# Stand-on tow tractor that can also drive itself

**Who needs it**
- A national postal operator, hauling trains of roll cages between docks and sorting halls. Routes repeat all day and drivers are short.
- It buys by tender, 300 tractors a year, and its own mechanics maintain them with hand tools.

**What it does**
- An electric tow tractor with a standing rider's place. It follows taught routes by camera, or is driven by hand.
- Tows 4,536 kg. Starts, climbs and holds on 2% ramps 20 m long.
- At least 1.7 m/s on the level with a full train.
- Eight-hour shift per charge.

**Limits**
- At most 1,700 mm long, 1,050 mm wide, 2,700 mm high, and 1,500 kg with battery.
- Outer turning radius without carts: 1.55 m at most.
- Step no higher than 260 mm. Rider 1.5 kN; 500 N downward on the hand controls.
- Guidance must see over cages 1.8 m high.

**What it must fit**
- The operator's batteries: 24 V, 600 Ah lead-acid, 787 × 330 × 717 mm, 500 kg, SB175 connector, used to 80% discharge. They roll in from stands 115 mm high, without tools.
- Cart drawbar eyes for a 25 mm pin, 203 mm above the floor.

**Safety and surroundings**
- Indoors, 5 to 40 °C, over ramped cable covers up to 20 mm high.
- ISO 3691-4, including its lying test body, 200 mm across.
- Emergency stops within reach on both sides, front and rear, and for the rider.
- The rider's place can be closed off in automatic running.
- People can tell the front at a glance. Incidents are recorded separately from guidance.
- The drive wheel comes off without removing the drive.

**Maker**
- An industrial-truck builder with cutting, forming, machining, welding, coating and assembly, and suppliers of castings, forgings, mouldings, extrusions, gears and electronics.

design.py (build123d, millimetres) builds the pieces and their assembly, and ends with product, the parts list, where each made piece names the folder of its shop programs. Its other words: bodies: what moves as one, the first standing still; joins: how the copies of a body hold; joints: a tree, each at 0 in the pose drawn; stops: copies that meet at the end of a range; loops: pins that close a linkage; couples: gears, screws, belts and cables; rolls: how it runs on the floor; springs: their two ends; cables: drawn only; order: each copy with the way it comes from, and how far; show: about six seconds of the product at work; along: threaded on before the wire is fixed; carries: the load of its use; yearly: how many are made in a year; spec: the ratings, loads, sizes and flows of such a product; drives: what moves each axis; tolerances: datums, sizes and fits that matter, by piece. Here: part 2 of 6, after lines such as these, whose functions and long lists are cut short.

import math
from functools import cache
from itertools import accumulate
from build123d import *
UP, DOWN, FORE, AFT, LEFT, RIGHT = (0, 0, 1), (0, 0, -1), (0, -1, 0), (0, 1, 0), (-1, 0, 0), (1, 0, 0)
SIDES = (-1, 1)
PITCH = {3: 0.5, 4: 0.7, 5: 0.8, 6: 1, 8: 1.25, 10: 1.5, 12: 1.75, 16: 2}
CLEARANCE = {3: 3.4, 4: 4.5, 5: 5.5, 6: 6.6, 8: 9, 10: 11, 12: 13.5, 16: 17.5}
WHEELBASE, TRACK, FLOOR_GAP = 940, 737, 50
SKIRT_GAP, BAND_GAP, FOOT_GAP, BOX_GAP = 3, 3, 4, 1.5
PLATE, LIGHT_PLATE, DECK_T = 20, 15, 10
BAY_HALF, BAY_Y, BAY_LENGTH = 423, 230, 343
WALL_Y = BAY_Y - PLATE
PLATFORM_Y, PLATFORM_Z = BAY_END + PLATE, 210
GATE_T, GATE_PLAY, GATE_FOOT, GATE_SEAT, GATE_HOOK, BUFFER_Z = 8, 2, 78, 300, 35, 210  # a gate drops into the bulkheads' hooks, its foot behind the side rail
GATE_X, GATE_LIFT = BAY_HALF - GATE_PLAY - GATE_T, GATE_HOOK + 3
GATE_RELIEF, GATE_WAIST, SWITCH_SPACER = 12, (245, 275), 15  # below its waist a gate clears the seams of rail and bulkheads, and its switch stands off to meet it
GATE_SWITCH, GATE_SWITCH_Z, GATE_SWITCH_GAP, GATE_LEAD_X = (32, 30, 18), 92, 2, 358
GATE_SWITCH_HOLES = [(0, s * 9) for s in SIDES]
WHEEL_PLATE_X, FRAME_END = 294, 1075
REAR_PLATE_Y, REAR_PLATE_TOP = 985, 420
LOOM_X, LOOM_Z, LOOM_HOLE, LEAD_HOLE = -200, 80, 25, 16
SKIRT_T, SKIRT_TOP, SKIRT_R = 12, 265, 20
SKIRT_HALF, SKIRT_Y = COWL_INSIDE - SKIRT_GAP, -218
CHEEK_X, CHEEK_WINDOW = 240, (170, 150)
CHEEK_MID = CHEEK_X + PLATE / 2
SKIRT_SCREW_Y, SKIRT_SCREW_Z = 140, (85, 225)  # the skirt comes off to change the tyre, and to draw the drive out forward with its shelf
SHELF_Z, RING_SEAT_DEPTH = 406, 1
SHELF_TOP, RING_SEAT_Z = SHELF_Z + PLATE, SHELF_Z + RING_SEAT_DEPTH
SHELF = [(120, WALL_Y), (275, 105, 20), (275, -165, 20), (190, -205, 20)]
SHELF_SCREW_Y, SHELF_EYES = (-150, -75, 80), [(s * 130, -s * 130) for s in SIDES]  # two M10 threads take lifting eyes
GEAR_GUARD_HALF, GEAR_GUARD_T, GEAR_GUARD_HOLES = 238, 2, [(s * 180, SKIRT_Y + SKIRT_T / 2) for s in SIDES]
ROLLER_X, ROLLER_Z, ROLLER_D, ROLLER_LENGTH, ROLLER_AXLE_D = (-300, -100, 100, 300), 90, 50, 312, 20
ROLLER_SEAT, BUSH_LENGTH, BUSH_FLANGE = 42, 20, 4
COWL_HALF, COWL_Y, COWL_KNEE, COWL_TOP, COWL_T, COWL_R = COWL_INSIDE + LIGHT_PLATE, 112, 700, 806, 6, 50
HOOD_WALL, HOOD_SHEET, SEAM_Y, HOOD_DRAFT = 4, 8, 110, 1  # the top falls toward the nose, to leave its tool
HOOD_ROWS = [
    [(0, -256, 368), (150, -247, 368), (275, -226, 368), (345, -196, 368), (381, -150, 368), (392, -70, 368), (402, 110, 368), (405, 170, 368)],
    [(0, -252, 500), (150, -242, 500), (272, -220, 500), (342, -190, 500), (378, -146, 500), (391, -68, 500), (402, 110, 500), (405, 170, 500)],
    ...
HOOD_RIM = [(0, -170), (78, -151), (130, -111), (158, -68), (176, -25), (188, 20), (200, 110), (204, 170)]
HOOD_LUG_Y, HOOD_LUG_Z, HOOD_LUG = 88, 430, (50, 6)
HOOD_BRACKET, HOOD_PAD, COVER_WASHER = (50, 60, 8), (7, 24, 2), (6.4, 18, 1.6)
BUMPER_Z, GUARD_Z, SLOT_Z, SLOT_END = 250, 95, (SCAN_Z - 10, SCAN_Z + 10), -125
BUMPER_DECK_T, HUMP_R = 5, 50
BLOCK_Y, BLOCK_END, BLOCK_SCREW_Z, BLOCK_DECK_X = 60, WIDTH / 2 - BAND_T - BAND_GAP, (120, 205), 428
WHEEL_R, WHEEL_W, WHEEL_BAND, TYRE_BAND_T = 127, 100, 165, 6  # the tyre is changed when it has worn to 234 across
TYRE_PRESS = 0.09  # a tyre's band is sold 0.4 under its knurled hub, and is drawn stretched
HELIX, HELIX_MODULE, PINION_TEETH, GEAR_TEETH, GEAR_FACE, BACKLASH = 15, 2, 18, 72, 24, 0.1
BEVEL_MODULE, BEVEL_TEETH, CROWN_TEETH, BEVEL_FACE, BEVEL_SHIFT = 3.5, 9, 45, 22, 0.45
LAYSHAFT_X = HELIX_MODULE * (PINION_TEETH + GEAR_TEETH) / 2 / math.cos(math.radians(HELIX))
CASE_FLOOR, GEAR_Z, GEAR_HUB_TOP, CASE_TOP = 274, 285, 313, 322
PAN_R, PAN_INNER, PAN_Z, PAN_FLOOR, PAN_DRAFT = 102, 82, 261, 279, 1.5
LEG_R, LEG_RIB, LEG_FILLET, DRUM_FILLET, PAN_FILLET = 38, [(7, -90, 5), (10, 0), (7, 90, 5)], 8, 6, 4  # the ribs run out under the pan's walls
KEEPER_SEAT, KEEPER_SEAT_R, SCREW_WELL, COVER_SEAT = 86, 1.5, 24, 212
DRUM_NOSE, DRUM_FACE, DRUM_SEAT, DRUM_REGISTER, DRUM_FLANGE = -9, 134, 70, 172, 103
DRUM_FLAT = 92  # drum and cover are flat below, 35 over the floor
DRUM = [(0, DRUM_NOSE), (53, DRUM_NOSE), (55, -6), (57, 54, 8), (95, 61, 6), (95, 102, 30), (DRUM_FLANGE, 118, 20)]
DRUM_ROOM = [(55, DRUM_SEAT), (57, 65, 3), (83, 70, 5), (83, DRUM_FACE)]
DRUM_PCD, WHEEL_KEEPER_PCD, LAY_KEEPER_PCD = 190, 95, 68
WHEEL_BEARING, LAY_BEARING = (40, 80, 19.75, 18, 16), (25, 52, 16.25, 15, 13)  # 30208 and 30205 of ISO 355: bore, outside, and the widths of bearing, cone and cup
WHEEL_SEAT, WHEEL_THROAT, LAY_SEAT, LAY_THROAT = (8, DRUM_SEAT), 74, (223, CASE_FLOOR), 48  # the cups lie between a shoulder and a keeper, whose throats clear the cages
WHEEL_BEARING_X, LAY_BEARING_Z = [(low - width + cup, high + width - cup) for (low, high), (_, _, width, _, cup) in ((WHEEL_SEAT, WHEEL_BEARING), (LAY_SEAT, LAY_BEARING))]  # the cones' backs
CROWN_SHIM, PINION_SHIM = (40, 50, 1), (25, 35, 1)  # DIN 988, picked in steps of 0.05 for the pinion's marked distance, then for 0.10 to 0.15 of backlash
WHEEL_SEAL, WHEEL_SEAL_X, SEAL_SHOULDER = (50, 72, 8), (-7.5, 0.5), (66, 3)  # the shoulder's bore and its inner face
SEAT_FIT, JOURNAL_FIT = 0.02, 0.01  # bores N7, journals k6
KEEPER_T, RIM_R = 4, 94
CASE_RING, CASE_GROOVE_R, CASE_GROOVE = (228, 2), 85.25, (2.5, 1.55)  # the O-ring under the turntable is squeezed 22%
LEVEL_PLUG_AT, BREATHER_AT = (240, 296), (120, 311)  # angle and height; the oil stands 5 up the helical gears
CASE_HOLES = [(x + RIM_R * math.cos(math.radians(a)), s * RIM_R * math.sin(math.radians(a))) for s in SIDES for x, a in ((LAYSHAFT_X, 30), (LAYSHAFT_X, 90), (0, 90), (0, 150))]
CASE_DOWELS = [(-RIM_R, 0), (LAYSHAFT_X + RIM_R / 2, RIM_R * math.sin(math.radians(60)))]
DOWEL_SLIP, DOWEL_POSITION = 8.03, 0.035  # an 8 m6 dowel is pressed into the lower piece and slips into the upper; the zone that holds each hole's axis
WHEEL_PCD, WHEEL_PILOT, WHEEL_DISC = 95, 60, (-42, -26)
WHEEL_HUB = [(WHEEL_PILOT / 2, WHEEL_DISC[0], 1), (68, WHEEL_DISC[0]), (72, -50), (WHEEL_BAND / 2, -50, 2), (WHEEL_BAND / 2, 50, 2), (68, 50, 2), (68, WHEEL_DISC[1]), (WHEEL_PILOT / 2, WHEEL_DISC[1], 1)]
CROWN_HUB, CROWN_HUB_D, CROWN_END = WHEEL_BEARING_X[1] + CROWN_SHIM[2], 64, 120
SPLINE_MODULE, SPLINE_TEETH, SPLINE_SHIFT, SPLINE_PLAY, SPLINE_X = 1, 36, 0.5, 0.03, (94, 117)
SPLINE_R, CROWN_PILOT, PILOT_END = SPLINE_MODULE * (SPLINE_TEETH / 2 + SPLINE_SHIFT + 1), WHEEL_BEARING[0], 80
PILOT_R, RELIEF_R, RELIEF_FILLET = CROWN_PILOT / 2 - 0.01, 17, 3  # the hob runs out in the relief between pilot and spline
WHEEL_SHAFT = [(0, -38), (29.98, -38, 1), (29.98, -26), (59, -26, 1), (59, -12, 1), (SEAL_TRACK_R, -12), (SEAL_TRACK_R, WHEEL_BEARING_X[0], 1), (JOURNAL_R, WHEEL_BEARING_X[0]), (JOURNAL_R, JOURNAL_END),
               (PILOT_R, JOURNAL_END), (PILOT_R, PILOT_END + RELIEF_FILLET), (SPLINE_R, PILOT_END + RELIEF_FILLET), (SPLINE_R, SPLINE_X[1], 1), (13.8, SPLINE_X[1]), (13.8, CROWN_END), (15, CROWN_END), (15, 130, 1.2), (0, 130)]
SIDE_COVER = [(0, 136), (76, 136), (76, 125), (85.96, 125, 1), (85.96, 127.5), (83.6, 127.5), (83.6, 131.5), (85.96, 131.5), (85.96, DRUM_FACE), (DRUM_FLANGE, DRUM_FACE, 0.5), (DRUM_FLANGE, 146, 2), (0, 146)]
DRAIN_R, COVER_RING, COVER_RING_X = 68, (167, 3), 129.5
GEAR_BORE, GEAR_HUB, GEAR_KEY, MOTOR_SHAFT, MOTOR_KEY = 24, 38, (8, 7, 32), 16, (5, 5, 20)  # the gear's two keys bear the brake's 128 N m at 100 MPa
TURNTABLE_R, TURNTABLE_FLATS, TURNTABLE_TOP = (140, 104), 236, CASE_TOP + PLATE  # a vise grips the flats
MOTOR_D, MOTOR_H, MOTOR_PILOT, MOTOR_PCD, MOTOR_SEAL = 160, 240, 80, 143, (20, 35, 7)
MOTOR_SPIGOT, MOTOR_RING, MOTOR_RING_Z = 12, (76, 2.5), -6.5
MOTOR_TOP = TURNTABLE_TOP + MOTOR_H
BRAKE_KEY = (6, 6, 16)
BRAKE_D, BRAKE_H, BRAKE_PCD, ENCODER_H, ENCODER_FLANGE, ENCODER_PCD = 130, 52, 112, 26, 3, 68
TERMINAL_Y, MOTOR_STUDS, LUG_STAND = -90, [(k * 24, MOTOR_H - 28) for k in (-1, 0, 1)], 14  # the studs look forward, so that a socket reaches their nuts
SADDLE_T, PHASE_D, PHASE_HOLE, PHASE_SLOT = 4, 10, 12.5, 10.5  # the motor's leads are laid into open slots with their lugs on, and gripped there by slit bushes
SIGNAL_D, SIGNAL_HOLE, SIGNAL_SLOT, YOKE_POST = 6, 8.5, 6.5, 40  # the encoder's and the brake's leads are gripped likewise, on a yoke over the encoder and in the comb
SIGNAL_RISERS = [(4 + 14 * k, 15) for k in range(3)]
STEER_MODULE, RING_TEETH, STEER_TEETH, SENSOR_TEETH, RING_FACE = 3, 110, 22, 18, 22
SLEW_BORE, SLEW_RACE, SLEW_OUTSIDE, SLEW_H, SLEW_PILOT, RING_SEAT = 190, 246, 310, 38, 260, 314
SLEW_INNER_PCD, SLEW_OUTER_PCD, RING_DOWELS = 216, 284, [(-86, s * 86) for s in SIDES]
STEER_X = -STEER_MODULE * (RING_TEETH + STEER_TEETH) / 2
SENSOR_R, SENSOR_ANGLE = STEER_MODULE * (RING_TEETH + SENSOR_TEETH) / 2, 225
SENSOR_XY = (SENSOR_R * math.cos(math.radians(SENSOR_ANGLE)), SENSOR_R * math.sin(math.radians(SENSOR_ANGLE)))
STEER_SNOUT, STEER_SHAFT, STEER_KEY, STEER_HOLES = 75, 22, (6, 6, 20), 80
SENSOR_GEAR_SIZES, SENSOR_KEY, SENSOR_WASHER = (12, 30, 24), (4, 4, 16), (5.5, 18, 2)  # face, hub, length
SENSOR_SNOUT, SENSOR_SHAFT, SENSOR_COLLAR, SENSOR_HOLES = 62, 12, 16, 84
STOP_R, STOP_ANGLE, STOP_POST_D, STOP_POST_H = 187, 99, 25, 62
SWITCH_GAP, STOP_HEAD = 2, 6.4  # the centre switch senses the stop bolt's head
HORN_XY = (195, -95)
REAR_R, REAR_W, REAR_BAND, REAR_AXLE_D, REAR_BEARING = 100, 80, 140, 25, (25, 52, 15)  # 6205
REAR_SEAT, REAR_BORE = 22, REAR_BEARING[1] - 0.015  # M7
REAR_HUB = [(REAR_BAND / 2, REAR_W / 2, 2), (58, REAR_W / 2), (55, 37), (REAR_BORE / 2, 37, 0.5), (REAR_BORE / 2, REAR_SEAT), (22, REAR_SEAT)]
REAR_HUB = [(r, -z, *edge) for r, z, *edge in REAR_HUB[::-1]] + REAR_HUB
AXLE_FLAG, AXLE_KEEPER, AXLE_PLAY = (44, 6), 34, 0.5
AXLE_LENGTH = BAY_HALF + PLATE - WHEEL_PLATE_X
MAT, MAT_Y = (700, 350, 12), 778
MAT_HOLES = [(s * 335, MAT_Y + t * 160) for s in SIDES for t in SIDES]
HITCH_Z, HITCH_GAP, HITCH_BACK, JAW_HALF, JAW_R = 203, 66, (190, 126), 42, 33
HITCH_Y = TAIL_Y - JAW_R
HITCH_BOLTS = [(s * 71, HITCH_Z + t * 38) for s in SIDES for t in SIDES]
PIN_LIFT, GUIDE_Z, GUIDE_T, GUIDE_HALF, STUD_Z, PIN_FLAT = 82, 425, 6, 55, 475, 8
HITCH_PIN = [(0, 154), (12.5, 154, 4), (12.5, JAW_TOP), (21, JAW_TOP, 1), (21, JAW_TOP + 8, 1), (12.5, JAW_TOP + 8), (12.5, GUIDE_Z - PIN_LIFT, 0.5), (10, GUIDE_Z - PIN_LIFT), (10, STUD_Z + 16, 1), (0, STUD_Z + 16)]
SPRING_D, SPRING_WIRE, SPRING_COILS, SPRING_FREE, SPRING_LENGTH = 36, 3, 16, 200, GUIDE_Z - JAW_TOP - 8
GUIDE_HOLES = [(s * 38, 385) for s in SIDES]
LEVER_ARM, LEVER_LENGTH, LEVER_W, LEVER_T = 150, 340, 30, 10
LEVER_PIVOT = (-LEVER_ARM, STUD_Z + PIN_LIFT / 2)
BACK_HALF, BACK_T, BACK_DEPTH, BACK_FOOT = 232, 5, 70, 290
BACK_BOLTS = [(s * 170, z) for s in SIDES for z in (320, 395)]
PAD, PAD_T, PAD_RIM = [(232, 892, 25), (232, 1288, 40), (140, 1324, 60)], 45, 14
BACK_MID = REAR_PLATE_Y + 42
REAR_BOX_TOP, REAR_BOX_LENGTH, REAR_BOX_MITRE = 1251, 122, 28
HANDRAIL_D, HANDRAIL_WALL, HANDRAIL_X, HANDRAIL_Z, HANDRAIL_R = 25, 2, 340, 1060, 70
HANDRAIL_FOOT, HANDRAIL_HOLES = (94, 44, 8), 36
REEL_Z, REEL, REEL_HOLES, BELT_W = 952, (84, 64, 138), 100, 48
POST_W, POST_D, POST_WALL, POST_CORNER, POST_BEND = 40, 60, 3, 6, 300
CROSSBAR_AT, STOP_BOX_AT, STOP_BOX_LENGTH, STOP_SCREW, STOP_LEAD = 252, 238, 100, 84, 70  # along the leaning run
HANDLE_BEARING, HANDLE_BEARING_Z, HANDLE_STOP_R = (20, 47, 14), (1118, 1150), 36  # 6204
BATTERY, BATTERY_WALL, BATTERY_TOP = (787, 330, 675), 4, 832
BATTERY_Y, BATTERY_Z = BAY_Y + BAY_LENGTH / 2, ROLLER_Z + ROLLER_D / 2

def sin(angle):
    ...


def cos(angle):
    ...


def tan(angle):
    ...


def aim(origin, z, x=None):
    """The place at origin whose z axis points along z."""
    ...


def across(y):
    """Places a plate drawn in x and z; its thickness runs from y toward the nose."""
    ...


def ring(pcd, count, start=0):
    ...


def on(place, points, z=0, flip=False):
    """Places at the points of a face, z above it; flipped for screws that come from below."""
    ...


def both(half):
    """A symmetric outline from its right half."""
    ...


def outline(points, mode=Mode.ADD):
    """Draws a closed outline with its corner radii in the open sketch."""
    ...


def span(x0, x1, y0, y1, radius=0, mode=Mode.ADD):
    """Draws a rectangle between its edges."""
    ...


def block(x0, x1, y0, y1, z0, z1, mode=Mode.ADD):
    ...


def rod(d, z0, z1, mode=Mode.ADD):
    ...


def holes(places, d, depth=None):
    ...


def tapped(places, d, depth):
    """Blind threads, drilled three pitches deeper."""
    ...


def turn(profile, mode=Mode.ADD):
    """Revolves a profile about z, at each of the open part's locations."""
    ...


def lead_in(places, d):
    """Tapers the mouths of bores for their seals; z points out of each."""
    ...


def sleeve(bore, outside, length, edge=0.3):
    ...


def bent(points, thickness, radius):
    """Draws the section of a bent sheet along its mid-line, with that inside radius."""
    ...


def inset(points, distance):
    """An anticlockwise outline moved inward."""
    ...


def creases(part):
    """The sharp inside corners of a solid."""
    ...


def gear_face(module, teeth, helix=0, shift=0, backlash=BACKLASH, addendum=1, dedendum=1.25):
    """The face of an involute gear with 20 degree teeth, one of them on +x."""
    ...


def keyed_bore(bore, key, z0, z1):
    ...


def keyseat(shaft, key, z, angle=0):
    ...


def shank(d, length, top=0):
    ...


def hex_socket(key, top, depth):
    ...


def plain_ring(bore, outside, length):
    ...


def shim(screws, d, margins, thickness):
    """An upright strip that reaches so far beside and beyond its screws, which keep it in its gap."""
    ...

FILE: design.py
@cache
def make_gear_guard():
    """Shuts the gap between skirt and shelf, behind the hood's foot; it comes off for the oil level."""
    upright, foot = SKIRT_Y + SKIRT_T + 2 * GEAR_GUARD_T, SKIRT_TOP + GEAR_GUARD_T / 2
    with BuildPart() as guard:
        with BuildSketch(Plane.YZ):
            bent([(SKIRT_Y - 4, foot), (upright, foot), (upright, SHELF_Z - 2)], GEAR_GUARD_T, GEAR_GUARD_T)
        extrude(amount=GEAR_GUARD_HALF, both=True)
        holes(on(Pos(), GEAR_GUARD_HOLES, SKIRT_TOP), CLEARANCE[6], 3)
    return guard.part


@cache
def make_cheek():
    """Its top edge is milled square for the shelf."""
    front = SKIRT_Y + SKIRT_T
    with BuildPart() as cheek:
        with BuildSketch():
            outline([(front, FLOOR_GAP), (WALL_Y, FLOOR_GAP), (WALL_Y, SHELF_Z), (front + 11, SHELF_Z), (front, SKIRT_TOP - 10)])
            with Locations((0, WHEEL_R + 50)):
                RectangleRounded(*CHEEK_WINDOW, 30, mode=Mode.SUBTRACT)
        extrude(amount=PLATE)
        tapped([aim((front, z, PLATE / 2), LEFT) for z in SKIRT_SCREW_Z], 10, 22)
        tapped([aim((y, SHELF_Z, PLATE / 2), AFT) for y in SHELF_SCREW_Y], 10, 24)
    return cheek.part


SLEW_OUTER_HOLES, SLEW_INNER_HOLES = ring(SLEW_OUTER_PCD, 8, 22.5), ring(SLEW_INNER_PCD, 8, 22.5)
STEER_SCREWS = [(STEER_X + s * STEER_HOLES / 2, t * STEER_HOLES / 2) for s in SIDES for t in SIDES]
SENSOR_SCREWS = [(SENSOR_XY[0] + x, SENSOR_XY[1] + y) for x, y in ring(SENSOR_HOLES, 2, SENSOR_ANGLE + 90)]
SHELF_SCREWS = [(s * CHEEK_MID, y) for s in SIDES for y in SHELF_SCREW_Y]
STOP_POSTS = [(STOP_R * cos(STOP_ANGLE), s * STOP_R * sin(STOP_ANGLE)) for s in SIDES]


@cache
def make_drive_shelf():
    """Machined as a loose plate, and screwed onto the cheeks with its rear edge against the bulkhead."""
    with BuildPart() as shelf:
        with BuildSketch():
            outline(both(SHELF))
        extrude(amount=PLATE)
        holes([(0, 0)], SLEW_PILOT)
        rod(RING_SEAT, 0, RING_SEAT_DEPTH, Mode.SUBTRACT)
        holes([(STEER_X, 0)], STEER_SNOUT)
        holes([SENSOR_XY], SENSOR_SNOUT)
        holes([*SLEW_OUTER_HOLES, *STOP_POSTS, *SHELF_SCREWS], CLEARANCE[10])
        holes(SHELF_EYES, 10)
        holes([*STEER_SCREWS, HORN_XY], 8)
        holes(SENSOR_SCREWS, 6)
        holes([(STOP_R, 0)], 12)
    return shelf.part


@cache
def make_bumper_block():
    top = BUMPER_Z - BUMPER_DECK_T
    with BuildPart() as part:
        with BuildSketch():
            span(SKIRT_HALF, BLOCK_END, GUARD_Z + 5, top)
        extrude(amount=PLATE / 2, both=True)
        tapped([aim((BLOCK_END, z, 0), RIGHT) for z in BLOCK_SCREW_Z], 8, 20)
        tapped([aim((BLOCK_DECK_X, top, 0), AFT)], 6, 14)
    return part.part


@cache
def make_band_shim():
    return shim([(BLOCK_Y, z) for z in BLOCK_SCREW_Z], 8, (PLATE / 2, 18), BAND_GAP)


@cache
def make_hood_bracket():
    with BuildPart() as bracket:
        with BuildSketch():
            outline(both([(HOOD_BRACKET[0] / 2, -20, 10), (HOOD_BRACKET[0] / 2, HOOD_BRACKET[1])]))
        extrude(amount=HOOD_BRACKET[2])
        holes([(0, 0)], 6)
    return bracket.part


@cache
def make_hood_lug():
    high, thick = HOOD_LUG
    with BuildPart() as lug:
        with BuildSketch():
            outline([(-16, -high / 2, 8), (COWL_Y - HOOD_LUG_Y - 0.5, -high / 2), (COWL_Y - HOOD_LUG_Y - 0.5, high / 2), (-16, high / 2, 8)])
        extrude(amount=thick / 2, both=True)
        holes([(0, 0)], 6)
    return lug.part


@cache
def make_battery_gate():
    """Lifts out by its hand hole, without a tool."""
    foot, half, ear, top = BAY_LENGTH / 2 - GATE_RELIEF, BAY_LENGTH / 2 - GATE_PLAY, BAY_LENGTH / 2 + PLATE - GATE_PLAY, GATE_SEAT + GATE_HOOK + 5
    with BuildPart() as gate:
        with BuildSketch():
            outline([(BATTERY_Y + y, *rest) for y, *rest in both([(foot, GATE_FOOT, 3), (foot, GATE_WAIST[0]), (half, GATE_WAIST[1]), (half, GATE_SEAT), (ear, GATE_SEAT, 2), (ear, top, 8)])])
            with Locations((BATTERY_Y, top - 40)):
                SlotOverall(120, 32, mode=Mode.SUBTRACT)
        extrude(amount=GATE_T)
        holes([(BATTERY_Y, BUFFER_Z)], 8)
    return gate.part


@cache
def make_gate_buffer():
    length = GATE_X - BATTERY[0] / 2
    with BuildPart() as buffer:
        turn([(0, length), (25, length, 5), (25, 0), *shank(8, GATE_T)])
    return buffer.part


def switch_block(length):
    with BuildPart() as part:
        with BuildSketch():
            RectangleRounded(*GATE_SWITCH[:2], 3)
        extrude(amount=length)
        holes(GATE_SWITCH_HOLES, CLEARANCE[4])
    return part.part


@cache
def make_gate_switch():
    """Senses the foot of a gate that is right down."""
    return switch_block(GATE_SWITCH[2])


@cache
def make_switch_spacer():
    return switch_block(SWITCH_SPACER)


ROLLER = [(20, BUSH_LENGTH + 1), (ROLLER_SEAT / 2, BUSH_LENGTH + 1), (ROLLER_SEAT / 2, 0, 0.5), (ROLLER_D / 2, 0, 1)]
ROLLER += [(r, ROLLER_LENGTH - z, *edge) for r, z, *edge in ROLLER[::-1]]
ROLLER_BUSH = [(ROLLER_AXLE_D / 2 + 0.15, 0, 0.5), (23, 0, 0.5), (23, BUSH_FLANGE), (ROLLER_SEAT / 2 + 0.04, BUSH_FLANGE), (ROLLER_SEAT / 2 + 0.04, BUSH_FLANGE + BUSH_LENGTH, 1), (ROLLER_AXLE_D / 2 + 0.15, BUSH_FLANGE + BUSH_LENGTH, 0.5)]
ROLLER_AXLE_LENGTH = BAY_LENGTH - 2


@cache
def make_battery_roller():
    with BuildPart() as roller:
        turn(ROLLER)
    return roller.part


@cache
def make_roller_bush():
    with BuildPart() as bush:
        turn(ROLLER_BUSH)
    return bush.part


@cache
def make_roller_axle():
    with BuildPart() as axle:
        rod(ROLLER_AXLE_D, 0, ROLLER_AXLE_LENGTH)
    return axle.part


# ---------------------------------------------------------------- Drive unit

AXLE = aim((0, 0, WHEEL_R), RIGHT, UP)
LAY_PHASE = 180 / GEAR_TEETH
LAYSHAFT = Pos(LAYSHAFT_X, 0, 0)
LAY_GEARS = LAYSHAFT * Rot(0, 0, LAY_PHASE)
DRUM_HOLES, WHEEL_HOLES = ring(DRUM_PCD, 6, 30), ring(WHEEL_PCD, 5)
WHEEL_KEEPER_HOLES, LAY_KEEPER_HOLES = ring(WHEEL_KEEPER_PCD, 3, 60), ring(LAY_KEEPER_PCD, 3)
MOTOR_HOLES, BRAKE_HOLES, ENCODER_HOLES = ring(MOTOR_PCD, 4, 45), ring(BRAKE_PCD, 3, 60), ring(ENCODER_PCD, 2)
OIL_HOLES = [Rot(0, 0, angle) * aim((PAN_R, 0, z), RIGHT) for angle, z in (LEVEL_PLUG_AT, BREATHER_AT)]


def pan(radius, floor, top):
    """The gear pan as a solid; its floor rises to both sides for draft."""
    with BuildPart(mode=Mode.PRIVATE) as body:
        with BuildSketch(Plane.XY.offset(floor - 1)):
            with Locations((LAYSHAFT_X / 2, 0)):
                SlotCenterToCenter(LAYSHAFT_X, 2 * radius)
        extrude(amount=top - floor + 1)
        for s in SIDES:
            split(bisect_by=Plane((0, 0, floor), z_dir=(0, -s * sin(PAN_DRAFT), cos(PAN_DRAFT))))
    return body.part


def round_the_pan(width):
    """Draws a strip of that width along the case seal's middle line."""
    with Locations((LAYSHAFT_X / 2, 0)):
        SlotCenterToCenter(LAYSHAFT_X, 2 * CASE_GROOVE_R + width)
        SlotCenterToCenter(LAYSHAFT_X, 2 * CASE_GROOVE_R - width, mode=Mode.SUBTRACT)


def axle_body(profile):
    """A profile of (radius, x) revolved about the wheel's axis."""
    with BuildPart(mode=Mode.PRIVATE) as body:
        with BuildSketch(Plane.XZ.shift_origin((0, 0, WHEEL_R))):
            outline([(x, -r, *corner) for r, x, *corner in profile])
        revolve(axis=Axis((0, 0, WHEEL_R), RIGHT))
    return body.part


def case_body(stock=0):
    """The gear case as a solid: wheel nose, crown drum, ribbed leg and gear pan."""
    drum_end = DRUM_FACE + 2 * DRUM_FILLET
    with BuildPart() as body:
        add(axle_body([*DRUM, (DRUM_FLANGE, drum_end), (0, drum_end)]))
        add(pan(PAN_R, PAN_Z, CASE_TOP + stock))
        with BuildSketch(Plane.XY.offset(WHEEL_R)) as leg:
            with Locations((LAYSHAFT_X, 0)):
                outline(both(LEG_RIB))
                Circle(LEG_R)
            fillet([v for v in leg.vertices() if LEG_R / 2 < abs(v.Y) < LEG_R], 2 * LEG_FILLET)
        extrude(amount=PAN_FLOOR - WHEEL_R)
        fillet([e for e in creases(body.part) if e.center().Z > PAN_Z - 1], LEG_FILLET)
        fillet(creases(body.part), DRUM_FILLET)
        with Locations(AXLE):
            rod(COVER_SEAT, DRUM_FACE + stock, drum_end, Mode.SUBTRACT)
        for s in SIDES:
            split(bisect_by=Plane((0, 0, WHEEL_R - DRUM_FLAT), z_dir=(0, -s * sin(PAN_DRAFT), cos(PAN_DRAFT))))
    return body.part


def case_room(stock=0):
    """The cored rooms of the pan and the drum."""
    with BuildPart() as room:
        add(pan(PAN_INNER, PAN_FLOOR, CASE_TOP + 40))
        fillet([e for e in room.edges() if e.bounding_box().max.Z < GEAR_Z and abs(e.center().Y) > 1], PAN_FILLET)
        add(axle_body([(0, DRUM_SEAT + stock), (DRUM_ROOM[0][0], DRUM_SEAT + stock), *DRUM_ROOM[1:-1], (DRUM_ROOM[-1][0], DRUM_FACE + 40), (0, DRUM_FACE + 40)]))
    return room.part


@cache
def make_gear_case():
    with BuildPart() as case:
        add(case_body())
        add(case_room(), mode=Mode.SUBTRACT)
        with Locations(AXLE):
            rod(WHEEL_SEAL[1], DRUM_NOSE, WHEEL_SEAL_X[1], Mode.SUBTRACT)
            rod(SEAL_SHOULDER[0], DRUM_NOSE, DRUM_SEAT, Mode.SUBTRACT)
            rod(WHEEL_THROAT, SEAL_SHOULDER[1], DRUM_SEAT, Mode.SUBTRACT)
            rod(WHEEL_BEARING[1] - SEAT_FIT, WHEEL_SEAT[0], DRUM_SEAT + 1, Mode.SUBTRACT)
            rod(DRUM_REGISTER, DRUM_FACE - 10, DRUM_FACE + 1, Mode.SUBTRACT)
        lead_in([flipped(AXLE, DRUM_NOSE)], WHEEL_SEAL[1])
        lead_in([AXLE * Pos(0, 0, DRUM_FACE)], DRUM_REGISTER)
        with Locations(LAYSHAFT):
            rod(LAY_THROAT, WHEEL_R + 60, CASE_FLOOR, Mode.SUBTRACT)
            rod(LAY_BEARING[1] - SEAT_FIT, LAY_SEAT[0], CASE_FLOOR + 1, Mode.SUBTRACT)
            rod(KEEPER_SEAT, CASE_FLOOR, GEAR_Z, Mode.SUBTRACT)
        fillet(case.edges().filter_by(GeomType.CIRCLE).filter_by_position(Axis.Z, CASE_FLOOR - 0.1, CASE_FLOOR + 0.1).sort_by(SortBy.RADIUS)[-1], KEEPER_SEAT_R)
        rod(SCREW_WELL, CASE_FLOOR, GEAR_Z, Mode.SUBTRACT)  # for the motor pinion's screw
        tapped(on(AXLE, DRUM_HOLES, DRUM_FACE), 6, 10)
        tapped(on(AXLE, WHEEL_KEEPER_HOLES, DRUM_SEAT) + on(LAYSHAFT, LAY_KEEPER_HOLES, CASE_FLOOR), 5, 10)
        tapped(on(Pos(), CASE_HOLES, CASE_TOP), 8, 18)
        holes(on(Pos(), CASE_DOWELS, CASE_TOP), 8, 12)
        holes(OIL_HOLES, 12, PAN_R - PAN_INNER + 2)
        with BuildSketch(Plane.XY.offset(CASE_TOP)):
            round_the_pan(CASE_GROOVE[0])
        extrude(amount=-CASE_GROOVE[1], mode=Mode.SUBTRACT)
    return case.part


@cache
def make_case_seal():
    cord = CASE_RING[1]
    with BuildPart() as seal:
        with BuildSketch():
            round_the_pan(cord)
        extrude(amount=cord)
        fillet(seal.edges().filter_by(Plane.XY), 0.49 * cord)
    return seal.part


@cache
def make_side_cover():
    with BuildPart() as cover:
        turn(SIDE_COVER)
        split(bisect_by=Plane.YZ.offset(-DRUM_FLAT))
        holes(DRUM_HOLES, CLEARANCE[6])
        holes([(-DRAIN_R, 0)], 12)
    return cover.part


@cache
def make_oil_plug(breather):
    with BuildPart() as plug:
        turn([(0, 12), (6, 12, 2), (6, 5), (8.5, 5), (8.5, 0), *shank(12, 14)] if breather else [(0, 4), (8.5, 4, 0.5), (8.5, 0), *shank(12, 9)])
        hex_socket(6, 12 if breather else 4, 5)
    return plug.part


@cache
def make_turntable():
    """Faced on both sides: it shuts the gear pan on its O-ring, and seats motor and ring gear."""
    with BuildPart() as table:
        with BuildSketch() as plan:
            Circle(TURNTABLE_R[0])
            with Locations((LAYSHAFT_X, 0)):
                Circle(TURNTABLE_R[1])
            fillet([v for v in plan.vertices() if abs(v.Y) > 50], 150)
            Rectangle(2 * TURNTABLE_FLATS, TURNTABLE_FLATS, mode=Mode.INTERSECT)
        extrude(amount=PLATE)
        holes([(0, 0)], MOTOR_PILOT)
        lead_in([(0, 0, PLATE)], MOTOR_PILOT)
        with Locations(*on(Pos(), CASE_HOLES, PLATE)):
            CounterBoreHole(CLEARANCE[8] / 2, 7.5, 9)
        tapped(on(Pos(), MOTOR_HOLES, PLATE), 6, 12)  # the holes over the oil are blind
        holes(on(Pos(), SLEW_INNER_HOLES, PLATE), 10, 12.5)
        holes(on(Pos(), SLEW_INNER_HOLES, PLATE), 10 - PITCH[10], 15)
        holes([(STOP_R, 0)], 10)
        holes(CASE_DOWELS, DOWEL_SLIP)
        holes(RING_DOWELS, 8)
    return table.part


def keeper(throat, outside, screws):
    with BuildPart() as ring:
        rod(outside, 0, KEEPER_T)
        holes([(0, 0)], throat)
        holes(screws, CLEARANCE[5])
    return ring.part


@cache
def make_wheel_bearing_keeper():
    return keeper(WHEEL_THROAT, 108, WHEEL_KEEPER_HOLES)


@cache
def make_layshaft_bearing_keeper():
    return keeper(LAY_THROAT, 82, LAY_KEEPER_HOLES)


AXLE_GAP = (BAY_HALF - WHEEL_PLATE_X - PLATE) / 2 - REAR_SEAT - REAR_BEARING[2]
# Each cone spacer is ground to its measured pair of bearings, for 0 to 0.03 of preload when the nut is tight
SPACERS = {
    "wheel cups": sleeve(71, 79.5, WHEEL_SEAT[1] - WHEEL_SEAT[0] - 2 * WHEEL_BEARING[4]),
    "wheel cones": sleeve(40.2, 48, WHEEL_BEARING_X[1] - WHEEL_BEARING_X[0] - 2 * WHEEL_BEARING[3]),
    "layshaft cups": sleeve(44, 51.9, LAY_SEAT[1] - LAY_SEAT[0] - 2 * LAY_BEARING[4]),
    "layshaft cones": sleeve(25.2, 31, LAY_BEARING_Z[1] - LAY_BEARING_Z[0] - 2 * LAY_BEARING[3]),
    "rear hub": sleeve(25.3, 31, 2 * REAR_SEAT),
    "rear axle": sleeve(25.3, 31, AXLE_GAP - AXLE_PLAY),
    "handle outer": sleeve(40, 46.9, HANDLE_BEARING_Z[1] - HANDLE_BEARING_Z[0] - HANDLE_BEARING[2]),
    "handle inner": sleeve(20.2, 27, HANDLE_BEARING_Z[1] - HANDLE_BEARING_Z[0] - HANDLE_BEARING[2]),
}


@cache
def make_spacer(use):
    with BuildPart() as spacer:
        turn(SPACERS[use])
    return spacer.part


KEY_PAIR, GEAR_KEY_Z, MOTOR_KEY_Z = (0, 180), GEAR_Z + 10, GEAR_Z + 13


@cache
def make_wheel_shaft():
    with BuildPart() as shaft:
        turn(WHEEL_SHAFT)
        with BuildSketch(Plane.XZ):
            span(RELIEF_R, 2 * RELIEF_R, PILOT_END, SPLINE_X[0], RELIEF_FILLET)
        revolve(axis=Axis.Z, mode=Mode.SUBTRACT)
        with BuildSketch(Plane.XY.offset(SPLINE_X[0] - RELIEF_FILLET)):
            Circle(SPLINE_R + 2)
            add(gear_face(SPLINE_MODULE, SPLINE_TEETH, shift=SPLINE_SHIFT, backlash=SPLINE_PLAY, addendum=1.1), mode=Mode.SUBTRACT)
        extrude(amount=SPLINE_X[1] - SPLINE_X[0] + RELIEF_FILLET, mode=Mode.SUBTRACT)
        holes(WHEEL_HOLES, 12)
    return shaft.part


@cache
def make_wheel_centre():
    with BuildPart() as centre:
        turn(WHEEL_HUB)
        holes(WHEEL_HOLES, CLEARANCE[12])
    return centre.part


@cache
def make_tyre(radius, band, width):
    with BuildPart() as tyre:
        with BuildSketch(Plane.XZ):
            outline([(band / 2 + TYRE_BAND_T, -width / 2), (radius, 5 - width / 2, 8), (radius, width / 2 - 5, 8), (band / 2 + TYRE_BAND_T, width / 2)])
        revolve(axis=Axis.Z)
    return tyre.part


@cache
def make_tyre_band(band, width):
    with BuildPart() as steel:
        bore, outside = (band - TYRE_PRESS) / 2, band / 2 + TYRE_BAND_T
        turn([(bore, -width / 2, 1), (outside, -width / 2), (outside, width / 2), (bore, width / 2, 1)])
    return steel.part


BEVEL_R, CROWN_R = BEVEL_MODULE * BEVEL_TEETH / 2, BEVEL_MODULE * CROWN_TEETH / 2
BEVEL_TOE = 1 - BEVEL_FACE / math.hypot(BEVEL_R, CROWN_R)


@cache
def make_crown_wheel():
    """The teeth are spiral on the bought pair, and straight here"""
    apex, heel = Vector(0, 0, LAYSHAFT_X), Vector(CROWN_R, 0, BEVEL_R)
    rise = Vector(BEVEL_R, 0, -CROWN_R).normalized()
    tip, root = BEVEL_MODULE * (1 - BEVEL_SHIFT), -BEVEL_MODULE * (1.25 + BEVEL_SHIFT)
    half = BEVEL_MODULE * (math.pi / 4 - BEVEL_SHIFT * tan(20)) - 0.15
    flanks = [heel + rise * h + Vector(0, s * (half - h * tan(20)), 0) for s, h in ((-1, root - 1), (-1, tip), (1, tip), (1, root - 1))]
    tooth = Solid.make_loft([Wire.make_polygon([apex + p * size for p in flanks]) for size in (0.99, BEVEL_TOE + 0.01)], ruled=True)
    outer, inner = [apex + (heel + rise * root) * size for size in (1, BEVEL_TOE)]
    with BuildPart() as crown:
        turn([(0, SPLINE_X[0] - 1), (CROWN_PILOT / 2, SPLINE_X[0] - 1), (CROWN_PILOT / 2, CROWN_HUB, 0.5), (CROWN_HUB_D / 2, CROWN_HUB, 4), (CROWN_HUB_D / 2, 109, 3), (inner.X - 2, 109), (inner.X, inner.Z), (outer.X + 2, outer.Z), (outer.X + 2, 123), (40, 123), (38, CROWN_END), (0, CROWN_END)])
        with PolarLocations(0, CROWN_TEETH, start_angle=180 / CROWN_TEETH):
            add(tooth)
        with BuildSketch(Plane.XY.offset(CROWN_HUB)):
            add(gear_face(SPLINE_MODULE, SPLINE_TEETH, shift=SPLINE_SHIFT, backlash=0, addendum=1.25, dedendum=0.85))
        extrude(amount=CROWN_END - CROWN_HUB, mode=Mode.SUBTRACT)
    return crown.part


@cache
def make_bevel_pinion():
    heel, shoulder, step, top = WHEEL_R + CROWN_R, LAY_BEARING_Z[0] - PINION_SHIM[2], LAY_BEARING_Z[1] - 1, GEAR_HUB_TOP
    journal, seat = (LAY_BEARING[0] + JOURNAL_FIT) / 2, GEAR_BORE / 2 - 0.005
    teeth = gear_face(BEVEL_MODULE, BEVEL_TEETH, shift=BEVEL_SHIFT, backlash=0.4, addendum=0.85).outer_wire().rotate(Axis.Z, -LAY_PHASE)
    head = Solid.make_loft([Pos(0, 0, WHEEL_R + CROWN_R * size) * teeth.transform_geometry(Matrix([[size, 0, 0, 0], [0, size, 0, 0], [0, 0, 1, 0]])) for size in (BEVEL_TOE, 1)], ruled=True)
    with BuildPart() as pinion:
        turn([(0, heel), (12, heel), (12, heel + 5), (15.5, heel + 8), (15.5, shoulder), (journal, shoulder), (journal, step, 0.3), (seat, step), (seat, top - 1, 0.3), (10, top - 1), (10, top + 8, 1), (0, top + 8)])
        add(head)
        for angle in KEY_PAIR:
            keyseat(GEAR_BORE, GEAR_KEY, GEAR_KEY_Z, angle)
    return pinion.part


def helical_teeth(teeth, hand, z, width):
    twist = hand * math.degrees(width * sin(HELIX) / (HELIX_MODULE * teeth / 2))
    return Solid.extrude_linear_with_rotation(Pos(0, 0, z) * gear_face(HELIX_MODULE, teeth, HELIX), (0, 0, z), (0, 0, width), twist)

@cache
def make_helical_gear():
    with BuildPart() as gear:
        add(helical_teeth(GEAR_TEETH, -1, 0, GEAR_FACE))
        rod(GEAR_HUB, LAY_BEARING_Z[1] - GEAR_Z, GEAR_HUB_TOP - GEAR_Z)
        with Locations(*[Rot(0, 0, angle) for angle in KEY_PAIR]):
            keyed_bore(GEAR_BORE, GEAR_KEY, -20, 30)
    return gear.part


@cache
def make_motor_pinion():
    with BuildPart() as pinion:
        add(helical_teeth(PINION_TEETH, 1, 0, GEAR_FACE + 2))
        keyed_bore(MOTOR_SHAFT, MOTOR_KEY, -1, 30)
    return pinion.part


MOTOR_LEADS = [(x, TERMINAL_Y - LUG_STAND) for x, _ in MOTOR_STUDS]


def power_studs(places):
    """M8 studs on their collars; the lugs and their nuts belong to the leads"""
    with Locations(*places):
        turn([(0, 0), (8, 0), (8, 6), (4, 6), (4, LUG_STAND), (0, LUG_STAND)])


def lead_slots(places, reach, hole=PHASE_HOLE, slot=PHASE_SLOT):
    """Seats for the bushes of the drive's leads, open toward -y."""
    with Locations(*places):
        rod(hole, -SADDLE_T - 1, 1, Mode.SUBTRACT)
        block(-slot / 2, slot / 2, -reach, 0, -SADDLE_T - 1, 1, Mode.SUBTRACT)


@cache
def make_motor_stator():
    """Four tie bolts hold it from above, so that it lifts out with its pinion."""
    pilot, groove, seat = MOTOR_PILOT / 2 - 0.02, MOTOR_RING[0] / 2, MOTOR_SEAL[2] + 1 - MOTOR_SPIGOT
    spigot = [(10.5, seat), (MOTOR_SEAL[1] / 2, seat), (MOTOR_SEAL[1] / 2, -MOTOR_SPIGOT, 0.5), (pilot, -MOTOR_SPIGOT, 0.5)]
    spigot += [(pilot, MOTOR_RING_Z - 1.7), (groove, MOTOR_RING_Z - 1.7), (groove, MOTOR_RING_Z + 1.7), (pilot, MOTOR_RING_Z + 1.7), (pilot, 0)]
    with BuildPart() as motor:
        turn([*spigot, (MOTOR_D / 2, 0, 2), (MOTOR_D / 2, 36), (MOTOR_D / 2 - 3, 36), (MOTOR_D / 2 - 3, MOTOR_H - 36), (MOTOR_D / 2, MOTOR_H - 36), (MOTOR_D / 2, MOTOR_H, 2), (10.5, MOTOR_H), (10.5, MOTOR_H - 24), (46, MOTOR_H - 24), (46, 24), (10.5, 24)])
        block(-38, 38, TERMINAL_Y, -60, MOTOR_H - 48, MOTOR_H - 8)
        power_studs(on(across(TERMINAL_Y), MOTOR_STUDS))
        holes(MOTOR_HOLES, CLEARANCE[6])
        holes(on(Pos(), BRAKE_HOLES, MOTOR_H), 6, 14)
    return motor.part


@cache
def make_motor_rotor():
    low, top = GEAR_Z + 1, MOTOR_TOP + BRAKE_H + 14
    with BuildPart() as rotor:
        turn([(0, low), (MOTOR_SHAFT / 2 - 0.01, low, 0.5), (MOTOR_SHAFT / 2 - 0.01, GEAR_Z + GEAR_FACE + 2), (10, GEAR_Z + GEAR_FACE + 2, 0.5), (10, TURNTABLE_TOP + 24.5), (15, TURNTABLE_TOP + 24.5), (15, TURNTABLE_TOP + 50), (45.5, TURNTABLE_TOP + 50), (45.5, MOTOR_TOP - 50), (15, MOTOR_TOP - 50), (15, MOTOR_TOP - 24.5), (10, MOTOR_TOP - 24.5), (10, MOTOR_TOP + 20), (6, MOTOR_TOP + 20), (6, top, 0.5), (0, top)])
        keyseat(MOTOR_SHAFT, MOTOR_KEY, MOTOR_KEY_Z)
        keyseat(20, BRAKE_KEY, MOTOR_TOP + 10)
        holes([(0, 0, low)], 6, 14)
    return rotor.part


@cache
def make_brake_body():
    """Coil body, armature plate and the three hollow adjusters that set its gap."""
    with BuildPart() as brake:
        turn([(22, 10.3), (BRAKE_D / 2, 10.3), (BRAKE_D / 2, 18), (BRAKE_D / 2 - 3, 18), (BRAKE_D / 2 - 3, 19), (BRAKE_D / 2, 19), (BRAKE_D / 2, BRAKE_H, 2), (8, BRAKE_H), (8, 24), (22, 24)])
        with Locations(*BRAKE_HOLES):
            rod(12, 0, 11)
        holes(BRAKE_HOLES, CLEARANCE[6])
        holes(on(Pos(), ENCODER_HOLES, BRAKE_H), 4, 10)
    return brake.part


@cache
def make_brake_rotor():
    with BuildPart() as rotor:
        turn([(0, 0.3), (48, 0.3), (48, 10), (20, 10), (20, 20), (0, 20)])
        keyed_bore(20, BRAKE_KEY, -1, 30)
    return rotor.part


@cache
def make_lead_saddle():
    """Lies on the brake, and grips the motor's leads above their lugs."""
    with BuildPart() as saddle:
        with BuildSketch():
            Circle(BRAKE_D / 2)
            span(-40, 40, MOTOR_LEADS[0][1] - 12, -40, 6)
            Circle(ENCODER_PCD / 2 + 8, mode=Mode.SUBTRACT)
        extrude(amount=SADDLE_T)
        holes(BRAKE_HOLES, CLEARANCE[6])
        lead_slots(on(Pos(), MOTOR_LEADS, SADDLE_T), 15)
    return saddle.part


@cache
def make_lead_yoke():
    """Stands over the encoder, and grips its two leads and the brake's beside the steering axis."""
    with BuildPart() as yoke:
        with BuildSketch():
            outline([(-ENCODER_PCD / 2 - 7, -7, 5), (ENCODER_PCD / 2 + 9, -7, 5), (ENCODER_PCD / 2 + 9, 25, 3), (-8, 25, 5), (-ENCODER_PCD / 2 - 7, 7, 5)])
        extrude(amount=SADDLE_T)
        holes(ENCODER_HOLES, CLEARANCE[4])
        lead_slots([place * Rot(0, 0, 180) for place in on(Pos(), SIGNAL_RISERS, SADDLE_T)], 12, SIGNAL_HOLE, SIGNAL_SLOT)
    return yoke.part


@cache
def make_motor_encoder():
    """Its magnet ring, which turns with the shaft, is left out"""
    with BuildPart() as encoder:
        with BuildSketch():
            SlotOverall(ENCODER_PCD + 12, 20)
        extrude(amount=ENCODER_FLANGE)
        turn([(0, 0), (28, 0), (28, ENCODER_H, 2), (0, ENCODER_H)])
        holes([(0, 0)], 13, 16)
        holes(ENCODER_HOLES, CLEARANCE[4])
    return encoder.part


# ---------------------------------------------------------------- Steering


def meshed(angle, distance, teeth):
    """The place of a pinion at that angle from the ring gear, turned into mesh."""
    return Pos(distance * cos(angle), distance * sin(angle)) * Rot(0, 0, angle + 180 + (0.5 + angle * RING_TEETH / 360) * 360 / teeth)


STEER_PINION, SENSOR_PINION = meshed(180, -STEER_X, STEER_TEETH), meshed(SENSOR_ANGLE, SENSOR_R, SENSOR_TEETH)
RING_SPIGOT = [(88, 0, 0.5), (110, 0), (110, RING_FACE), (SLEW_BORE / 2 - 0.03, RING_FACE), (SLEW_BORE / 2 - 0.03, RING_FACE + 4, 0.5), (88, RING_FACE + 4, 0.5)]
SNOUT_END, STEER_PINION_Z, SENSOR_PINION_Z = TURNTABLE_TOP + 30, TURNTABLE_TOP + 1, TURNTABLE_TOP + 4
STOP_POST = [(0, 0), (STOP_POST_D / 2, 0, 0.5), (STOP_POST_D / 2, STOP_POST_H, 0.5), (0, STOP_POST_H)]


@cache
def make_ring_gear():
    with BuildPart() as gear:
        extrude(gear_face(STEER_MODULE, RING_TEETH), RING_FACE)
        rod(200, 0, RING_FACE, Mode.SUBTRACT)
        turn(RING_SPIGOT)
        holes(SLEW_INNER_HOLES, CLEARANCE[10])
        holes(RING_DOWELS, DOWEL_SLIP)
    return gear.part


@cache
def make_slewing_inner():
    with BuildPart() as race:
        turn([(SLEW_BORE / 2, 0, 1), (SLEW_RACE / 2, 0, 1), (SLEW_RACE / 2, 14), (SLEW_RACE / 2 + 7, 21), (SLEW_RACE / 2, 28), (SLEW_RACE / 2, SLEW_H, 1), (SLEW_BORE / 2, SLEW_H, 1)])
        holes(SLEW_INNER_HOLES, CLEARANCE[10])
    return race.part


@cache
def make_slewing_outer():
    bore, top = SLEW_RACE / 2 + 0.2, RING_SEAT_Z - TURNTABLE_TOP - RING_FACE
    with BuildPart() as race:
        turn([(bore, 5), (SLEW_OUTSIDE / 2, 5, 1), (SLEW_OUTSIDE / 2, top, 1), (SLEW_PILOT / 2 - 0.04, top), (SLEW_PILOT / 2 - 0.04, top + 5, 1), (bore, top + 5), (bore, 28), (bore + 7, 21), (bore, 14)])
        holes(on(Pos(), SLEW_OUTER_HOLES, top), 10, 26)
    return race.part


@cache
def make_steering_motor():
    low = SNOUT_END - SHELF_TOP
    with BuildPart() as motor:
        with BuildSketch():
            RectangleRounded(98, 98, 8)
        extrude(amount=12)
        turn([(0, low + 30), (14.2, low + 30), (14.2, low), (STEER_SNOUT / 2 - 0.04, low, 1), (STEER_SNOUT / 2 - 0.04, 5), (45, 5), (45, 95, 2), (41, 95), (41, 225, 3), (30, 225), (30, 250, 3), (0, 250)])
        block(-15, 15, 30, 56, 185, 215)
        holes([(x - STEER_X, y) for x, y in STEER_SCREWS], CLEARANCE[8], 13)
    return motor.part


@cache
def make_steering_output():
    low, shoulder = STEER_PINION_Z + 1, STEER_PINION_Z + RING_FACE + 2
    with BuildPart() as shaft:
        turn([(0, low), (STEER_SHAFT / 2 - 0.01, low, 0.5), (STEER_SHAFT / 2 - 0.01, shoulder), (14, shoulder), (14, SNOUT_END + 29.8), (0, SNOUT_END + 29.8)])
        keyseat(STEER_SHAFT, STEER_KEY, low + 12)
        holes([(0, 0, low)], 8, 18)
    return shaft.part


@cache
def make_steering_pinion():
    with BuildPart() as pinion:
        extrude(gear_face(STEER_MODULE, STEER_TEETH), RING_FACE + 2)
        keyed_bore(STEER_SHAFT, STEER_KEY, -1, 30)
    return pinion.part


@cache
def make_angle_sensor():
    low = SNOUT_END - SHELF_TOP
    with BuildPart() as sensor:
        with BuildSketch():
            SlotOverall(SENSOR_HOLES + 18, 30, rotation=SENSOR_ANGLE + 90)
        extrude(amount=6)
        turn([(0, low + 20), (SENSOR_COLLAR / 2 + 0.1, low + 20), (SENSOR_COLLAR / 2 + 0.1, low), (SENSOR_SNOUT / 2 - 0.04, low, 1), (SENSOR_SNOUT / 2 - 0.04, 0), (33, 0), (33, 6), (29, 6), (29, 48, 3), (0, 48)])
        holes([(x - SENSOR_XY[0], y - SENSOR_XY[1]) for x, y in SENSOR_SCREWS], CLEARANCE[6])
    return sensor.part


@cache
def make_angle_sensor_shaft():
    """The pinion lies between its collar and a washer that is screwed hard against its end."""
    seat, collar, length, top = SENSOR_SHAFT / 2 - 0.01, SENSOR_COLLAR / 2, SENSOR_GEAR_SIZES[2], SNOUT_END + 19.8 - SENSOR_PINION_Z
    with BuildPart() as shaft:
        turn([(0, 0), (seat, 0, 0.5), (seat, length), (collar, length), (collar, top), (0, top)])
        keyseat(SENSOR_SHAFT, SENSOR_KEY, length / 2)
        holes([(0, 0, 0)], 5, 12)
    return shaft.part


@cache
def make_sensor_pinion():
    face, hub, length = SENSOR_GEAR_SIZES
    with BuildPart() as pinion:
        extrude(gear_face(STEER_MODULE, SENSOR_TEETH, backlash=2 * BACKLASH), face)
        rod(hub, face, length)
        keyed_bore(SENSOR_SHAFT, SENSOR_KEY, -1, 30)
    return pinion.part


@cache
def make_stop_post():
    with BuildPart() as post:
        turn(STOP_POST)
        tapped([(0, 0, STOP_POST_H)], 10, 23)
    return post.part


@cache
def make_centre_switch():
    """It is screwed down to its gap, and locked by a nut."""
    tip = TURNTABLE_TOP + STOP_HEAD + SWITCH_GAP - SHELF_TOP
    with BuildPart() as switch:
        turn([(0, 22), (4, 22), (4, 14), (6, 14), (6, -PLATE - 10), (5.4, -PLATE - 10), (5.4, tip), (0, tip)])
    return switch.part


@cache
def make_horn():
    with BuildPart() as horn:
        turn([(0, 36), (14, 36), (20, 44), (42, 44, 2), (45, 26), (26, 18), (22, 0), *shank(8, 14)])
    return horn.part


# ---------------------------------------------------------------- Rear wheels and hitch

REAR_WHEELS = [aim((s * TRACK / 2, WHEELBASE, REAR_R), (s, 0, 0), UP) for s in SIDES]
AXLE_HEADS = [aim((s * (BAY_HALF + PLATE), WHEELBASE, REAR_R), (s, 0, 0), UP) for s in SIDES]
REAR_AXLE = [(0, -AXLE_LENGTH), (REAR_AXLE_D / 2 - 0.015, -AXLE_LENGTH, 1.5), (REAR_AXLE_D / 2 - 0.015, AXLE_FLAG[1] + 3, 1), (0, AXLE_FLAG[1] + 3)]
LEVER_Y = HITCH_Y + PIN_FLAT
LEVER_POST = [(0, 0), (14, 0, 0.5), (14, LEVER_Y - REAR_PLATE_Y - BACK_T, 0.5), (0, LEVER_Y - REAR_PLATE_Y - BACK_T)]


@cache
def make_rear_hub():
    with BuildPart() as hub:
        turn(REAR_HUB)
    return hub.part


@cache
def make_rear_axle():
    with BuildPart() as axle:
        turn(REAR_AXLE)
    return axle.part


@cache
def make_axle_flag():
    with BuildPart() as flag:
        with BuildSketch():
            with Locations((AXLE_KEEPER / 2 - 3, 0)):
                SlotCenterToCenter(AXLE_KEEPER - 6, AXLE_FLAG[0])
        extrude(amount=AXLE_FLAG[1])
        holes([(0, 0)], REAR_AXLE_D)
        holes([(AXLE_KEEPER, 0)], CLEARANCE[8])
    return flag.part


@cache
def make_hitch_back():
    with BuildPart() as plate:
        with BuildSketch():
            with Locations((0, HITCH_Z)):
                RectangleRounded(*HITCH_BACK, 10)
        extrude(amount=PLATE)
        holes(HITCH_BOLTS, CLEARANCE[16])
    return plate.part


@cache
def make_hitch_jaw():
    root = REAR_PLATE_Y + PLATE - HITCH_Y
    with BuildPart() as jaw:
        with BuildSketch():
            outline(both([(JAW_HALF, root), (JAW_HALF, JAW_R, JAW_R)]))
        extrude(amount=PLATE)
        holes([(0, 0)], 26)
    return jaw.part


@cache
def make_hitch_pin():
    with BuildPart() as pin:
        turn(HITCH_PIN)
        block(-12, 12, PIN_FLAT, 12, STUD_Z - 24, STUD_Z + 20, Mode.SUBTRACT)
        holes([aim((0, 0, STUD_Z), AFT)], 8)
    return pin.part


@cache
def make_hitch_spring():
    return plain_ring(SPRING_D - 2 * SPRING_WIRE, SPRING_D, SPRING_LENGTH)


@cache
def make_pin_guide():
    web = REAR_PLATE_Y + BACK_T + GUIDE_T / 2 - HITCH_Y
    with BuildPart() as guide:
        with BuildSketch(Plane.YZ):
            bent([(web, GUIDE_Z - 58), (web, GUIDE_Z + GUIDE_T / 2), (28, GUIDE_Z + GUIDE_T / 2)], GUIDE_T, 8)
        extrude(amount=GUIDE_HALF, both=True)
        holes([(0, 0, GUIDE_Z)], 21, 10)
        holes(on(across(web), GUIDE_HOLES), CLEARANCE[8], 5)
    return guide.part


@cache
def make_hitch_lever():
    reach = math.hypot(LEVER_ARM, PIN_LIFT / 2)
    with BuildPart() as lever:
        with BuildSketch():
            with Locations(((LEVER_LENGTH - LEVER_W) / 2, 0)):
                SlotOverall(LEVER_LENGTH, LEVER_W)
            with Locations(((LEVER_ARM + reach) / 2, 0)):
                SlotCenterToCenter(reach - LEVER_ARM + 4, 10.3, mode=Mode.SUBTRACT)
        extrude(amount=LEVER_T)
        holes([(0, 0)], 10.3)
    return lever.part


@cache
def make_lever_post():
    with BuildPart() as post:
        turn(LEVER_POST)
        tapped([(0, 0, 0), (0, 0, LEVER_POST[-1][1])], 8, 17)
    return post.part


# ---------------------------------------------------------------- Platform and backrest

REAR_BOXES = [aim((s * (BACK_HALF + POST_D / 2), BACK_MID, REAR_BOX_TOP), UP, (0, s, 0)) for s in SIDES]
REELS = [aim((s * BACK_HALF, BACK_MID - 4, REEL_Z), (s, 0, 0), UP) for s in SIDES]
REEL_SCREWS = [p for reel in REELS for p in on(reel, both([(REEL_HOLES / 2, 0)]), -BACK_T, flip=True)]


@cache
def make_mat():
    with BuildPart() as mat:
        with BuildSketch():
            RectangleRounded(*MAT[:2], 10)
        extrude(amount=MAT[2])
        with Locations((0, 0, MAT[2])), GridLocations(1, 24, 1, 12):
            Box(MAT[0] - 80, 8, 4, mode=Mode.SUBTRACT)
        with Locations(*[(x, y - MAT_Y, MAT[2]) for x, y in MAT_HOLES]):
            CounterBoreHole(CLEARANCE[6] / 2, 7, 6)
    return mat.part


@cache
def make_backrest():
    web, side, top = REAR_PLATE_Y + BACK_T / 2, BACK_HALF - BACK_T / 2, REAR_BOX_TOP + 12
    with BuildPart() as back:
        with BuildSketch(Plane.XY.offset(BACK_FOOT)):
            bent(both([(side, REAR_PLATE_Y + BACK_DEPTH), (side, web)]), BACK_T, 7)
        extrude(amount=top - BACK_FOOT)
        with BuildSketch(Plane(across(REAR_PLATE_Y + BACK_T))):
            outline(both([(BACK_HALF - 18, top), (BACK_HALF - 18, PAD[1][1] - 4, 20), (PAD[2][0] - 4, PAD[2][1] - 10, 40)]))
        extrude(amount=BACK_T)
        face = across(REAR_PLATE_Y)
        holes(on(face, BACK_BOLTS), CLEARANCE[12], 6)
        holes(on(face, [LEVER_PIVOT, *GUIDE_HOLES]), CLEARANCE[8], 6)
        holes(REEL_SCREWS, CLEARANCE[6], 6)
        holes([box * aim((0, POST_D / 2, -STOP_LEAD), AFT) for box in REAR_BOXES], LEAD_HOLE, 6)
        holes([aim((s * BACK_HALF, BACK_MID, HANDRAIL_Z), RIGHT) for s in SIDES], 8, 6)  # vents the hand rail
    return back.part


@cache
def make_back_pad():
    edge = both([(x, z - PAD[0][1], r) for x, z, r in PAD])
    with BuildPart() as pad:
        with BuildSketch():
            outline(edge)
        extrude(amount=PAD_T, taper=3)
        fillet(pad.edges().group_by(Axis.Z)[-1], 6)
        with BuildSketch(Plane.XY.offset(PAD_T)):
            outline([(x, y, r - PAD_RIM + 4) for x, y, r in inset(edge, PAD_RIM)])
        extrude(amount=-4, taper=30, mode=Mode.SUBTRACT)
    return pad.part


HANDRAIL_RISE, HANDRAIL_REACH = HANDRAIL_Z - PLATFORM_Z - DECK_T - HANDRAIL_FOOT[2], HANDRAIL_X - BACK_HALF


@cache
def make_hand_rail():
    with BuildPart() as rail:
        with BuildLine(Plane.XZ):
            FilletPolyline((0, 0), (0, HANDRAIL_RISE), (-HANDRAIL_REACH, HANDRAIL_RISE), radius=HANDRAIL_R)
        with BuildSketch():
            Circle(HANDRAIL_D / 2)
            Circle(HANDRAIL_D / 2 - HANDRAIL_WALL, mode=Mode.SUBTRACT)
        sweep()
    return rail.part


@cache
def make_hand_rail_foot():
    with BuildPart() as foot:
        with BuildSketch():
            RectangleRounded(HANDRAIL_FOOT[1], HANDRAIL_FOOT[0], 10)
        extrude(amount=HANDRAIL_FOOT[2])
        holes([(0, s * HANDRAIL_HOLES) for s in SIDES], CLEARANCE[8])
        holes([(0, 0)], 10)
    return foot.part


def reel_plan(depth):
    return [(-REEL[1] / 2 + depth, depth), (REEL[1] / 2 - depth, depth), (REEL[1] / 2 - depth, REEL[0] - depth, 30 - depth), (-REEL[1] / 2 + depth, REEL[0] - depth, 30 - depth)]


@cache
def make_belt_reel():
    with BuildPart() as reel:
        with BuildSketch(Plane.YZ):
            outline(reel_plan(0))
        extrude(amount=REEL[2] / 2, both=True)
        with BuildSketch(Plane.XZ):
            outline(both([(REEL[2] / 2, 0), (REEL[2] / 2 - 22, REEL[0] + 1)]))
        extrude(amount=50, both=True, mode=Mode.INTERSECT)
        add(make_belt_roll(), mode=Mode.SUBTRACT)
        holes(both([(REEL_HOLES / 2, 0)]), 6, 12)
    return reel.part


@cache
def make_belt_roll():
    with BuildPart() as roll:
        block(-BELT_W / 2, BELT_W / 2, -50, 50, 4, 100)
        with BuildSketch(Plane.YZ):
            outline(reel_plan(0))
            outline(reel_plan(8), Mode.SUBTRACT)
        extrude(amount=BELT_W, both=True, mode=Mode.INTERSECT)
    return roll.part


# ---------------------------------------------------------------- Hood, turret and covers

HOOD_TOP = Pos(0, SEAM_Y, COWL_TOP) * Rot(HOOD_DRAFT, 0, 0) * Pos(0, -SEAM_Y, 0)


def hood_top_z(y, depth=0):
    return COWL_TOP - depth + (y - SEAM_Y) * tan(HOOD_DRAFT)


def smoothed(lines, count):
    """Each line of points as count + 1 points of its spline; all lines keep step with each other."""
    gaps = [sum((line[k + 1] - line[k]).length for line in lines) ** 0.75 for k in range(len(lines[0]) - 1)]
    steps = [0, *accumulate(gaps)]
    curves = [Edge.make_spline(line, parameters=steps).geom_adaptor() for line in lines]
    return [[Vector(curve.Value(steps[-1] * k / count)) for k in range(count + 1)] for curve in curves]


@cache
def hood_net():
    """Rows of points on the hood above its ribs, running on behind the seam, each with its outward normal."""
    rows = [*HOOD_ROWS, [(x, y, hood_top_z(y)) for x, y in HOOD_RIM]]
    rows = smoothed([[Vector(p) for p in both(row[::-1])] for row in rows], 60)
    rows = list(zip(*smoothed([list(column) for column in zip(*rows)], 30)))
    last, end = len(rows) - 1, len(rows[0]) - 1
    normal = lambda k, i: (rows[min(k + 1, last)][i] - rows[max(k - 1, 0)][i]).cross(rows[k][min(i + 1, end)] - rows[k][max(i - 1, 0)]).normalized()
    return [[(p, normal(k, i)) for i, p in enumerate(row)] for k, row in enumerate(rows)]


def hood_wire(points):
    return Wire([Edge.make_spline(points, parameters=list(range(len(points)))), Edge.make_line(points[-1], points[0])])


def blend(corner, before, after, reach, count):
    """Points of the curve that rounds a corner between two headings, each with its heading."""
    shares = [k / count for k in range(count + 1)]
    return [(corner - before * (reach * (1 - s) ** 2) + after * (reach * s**2), (before * (1 - s) + after * s).normalized()) for s in shares]
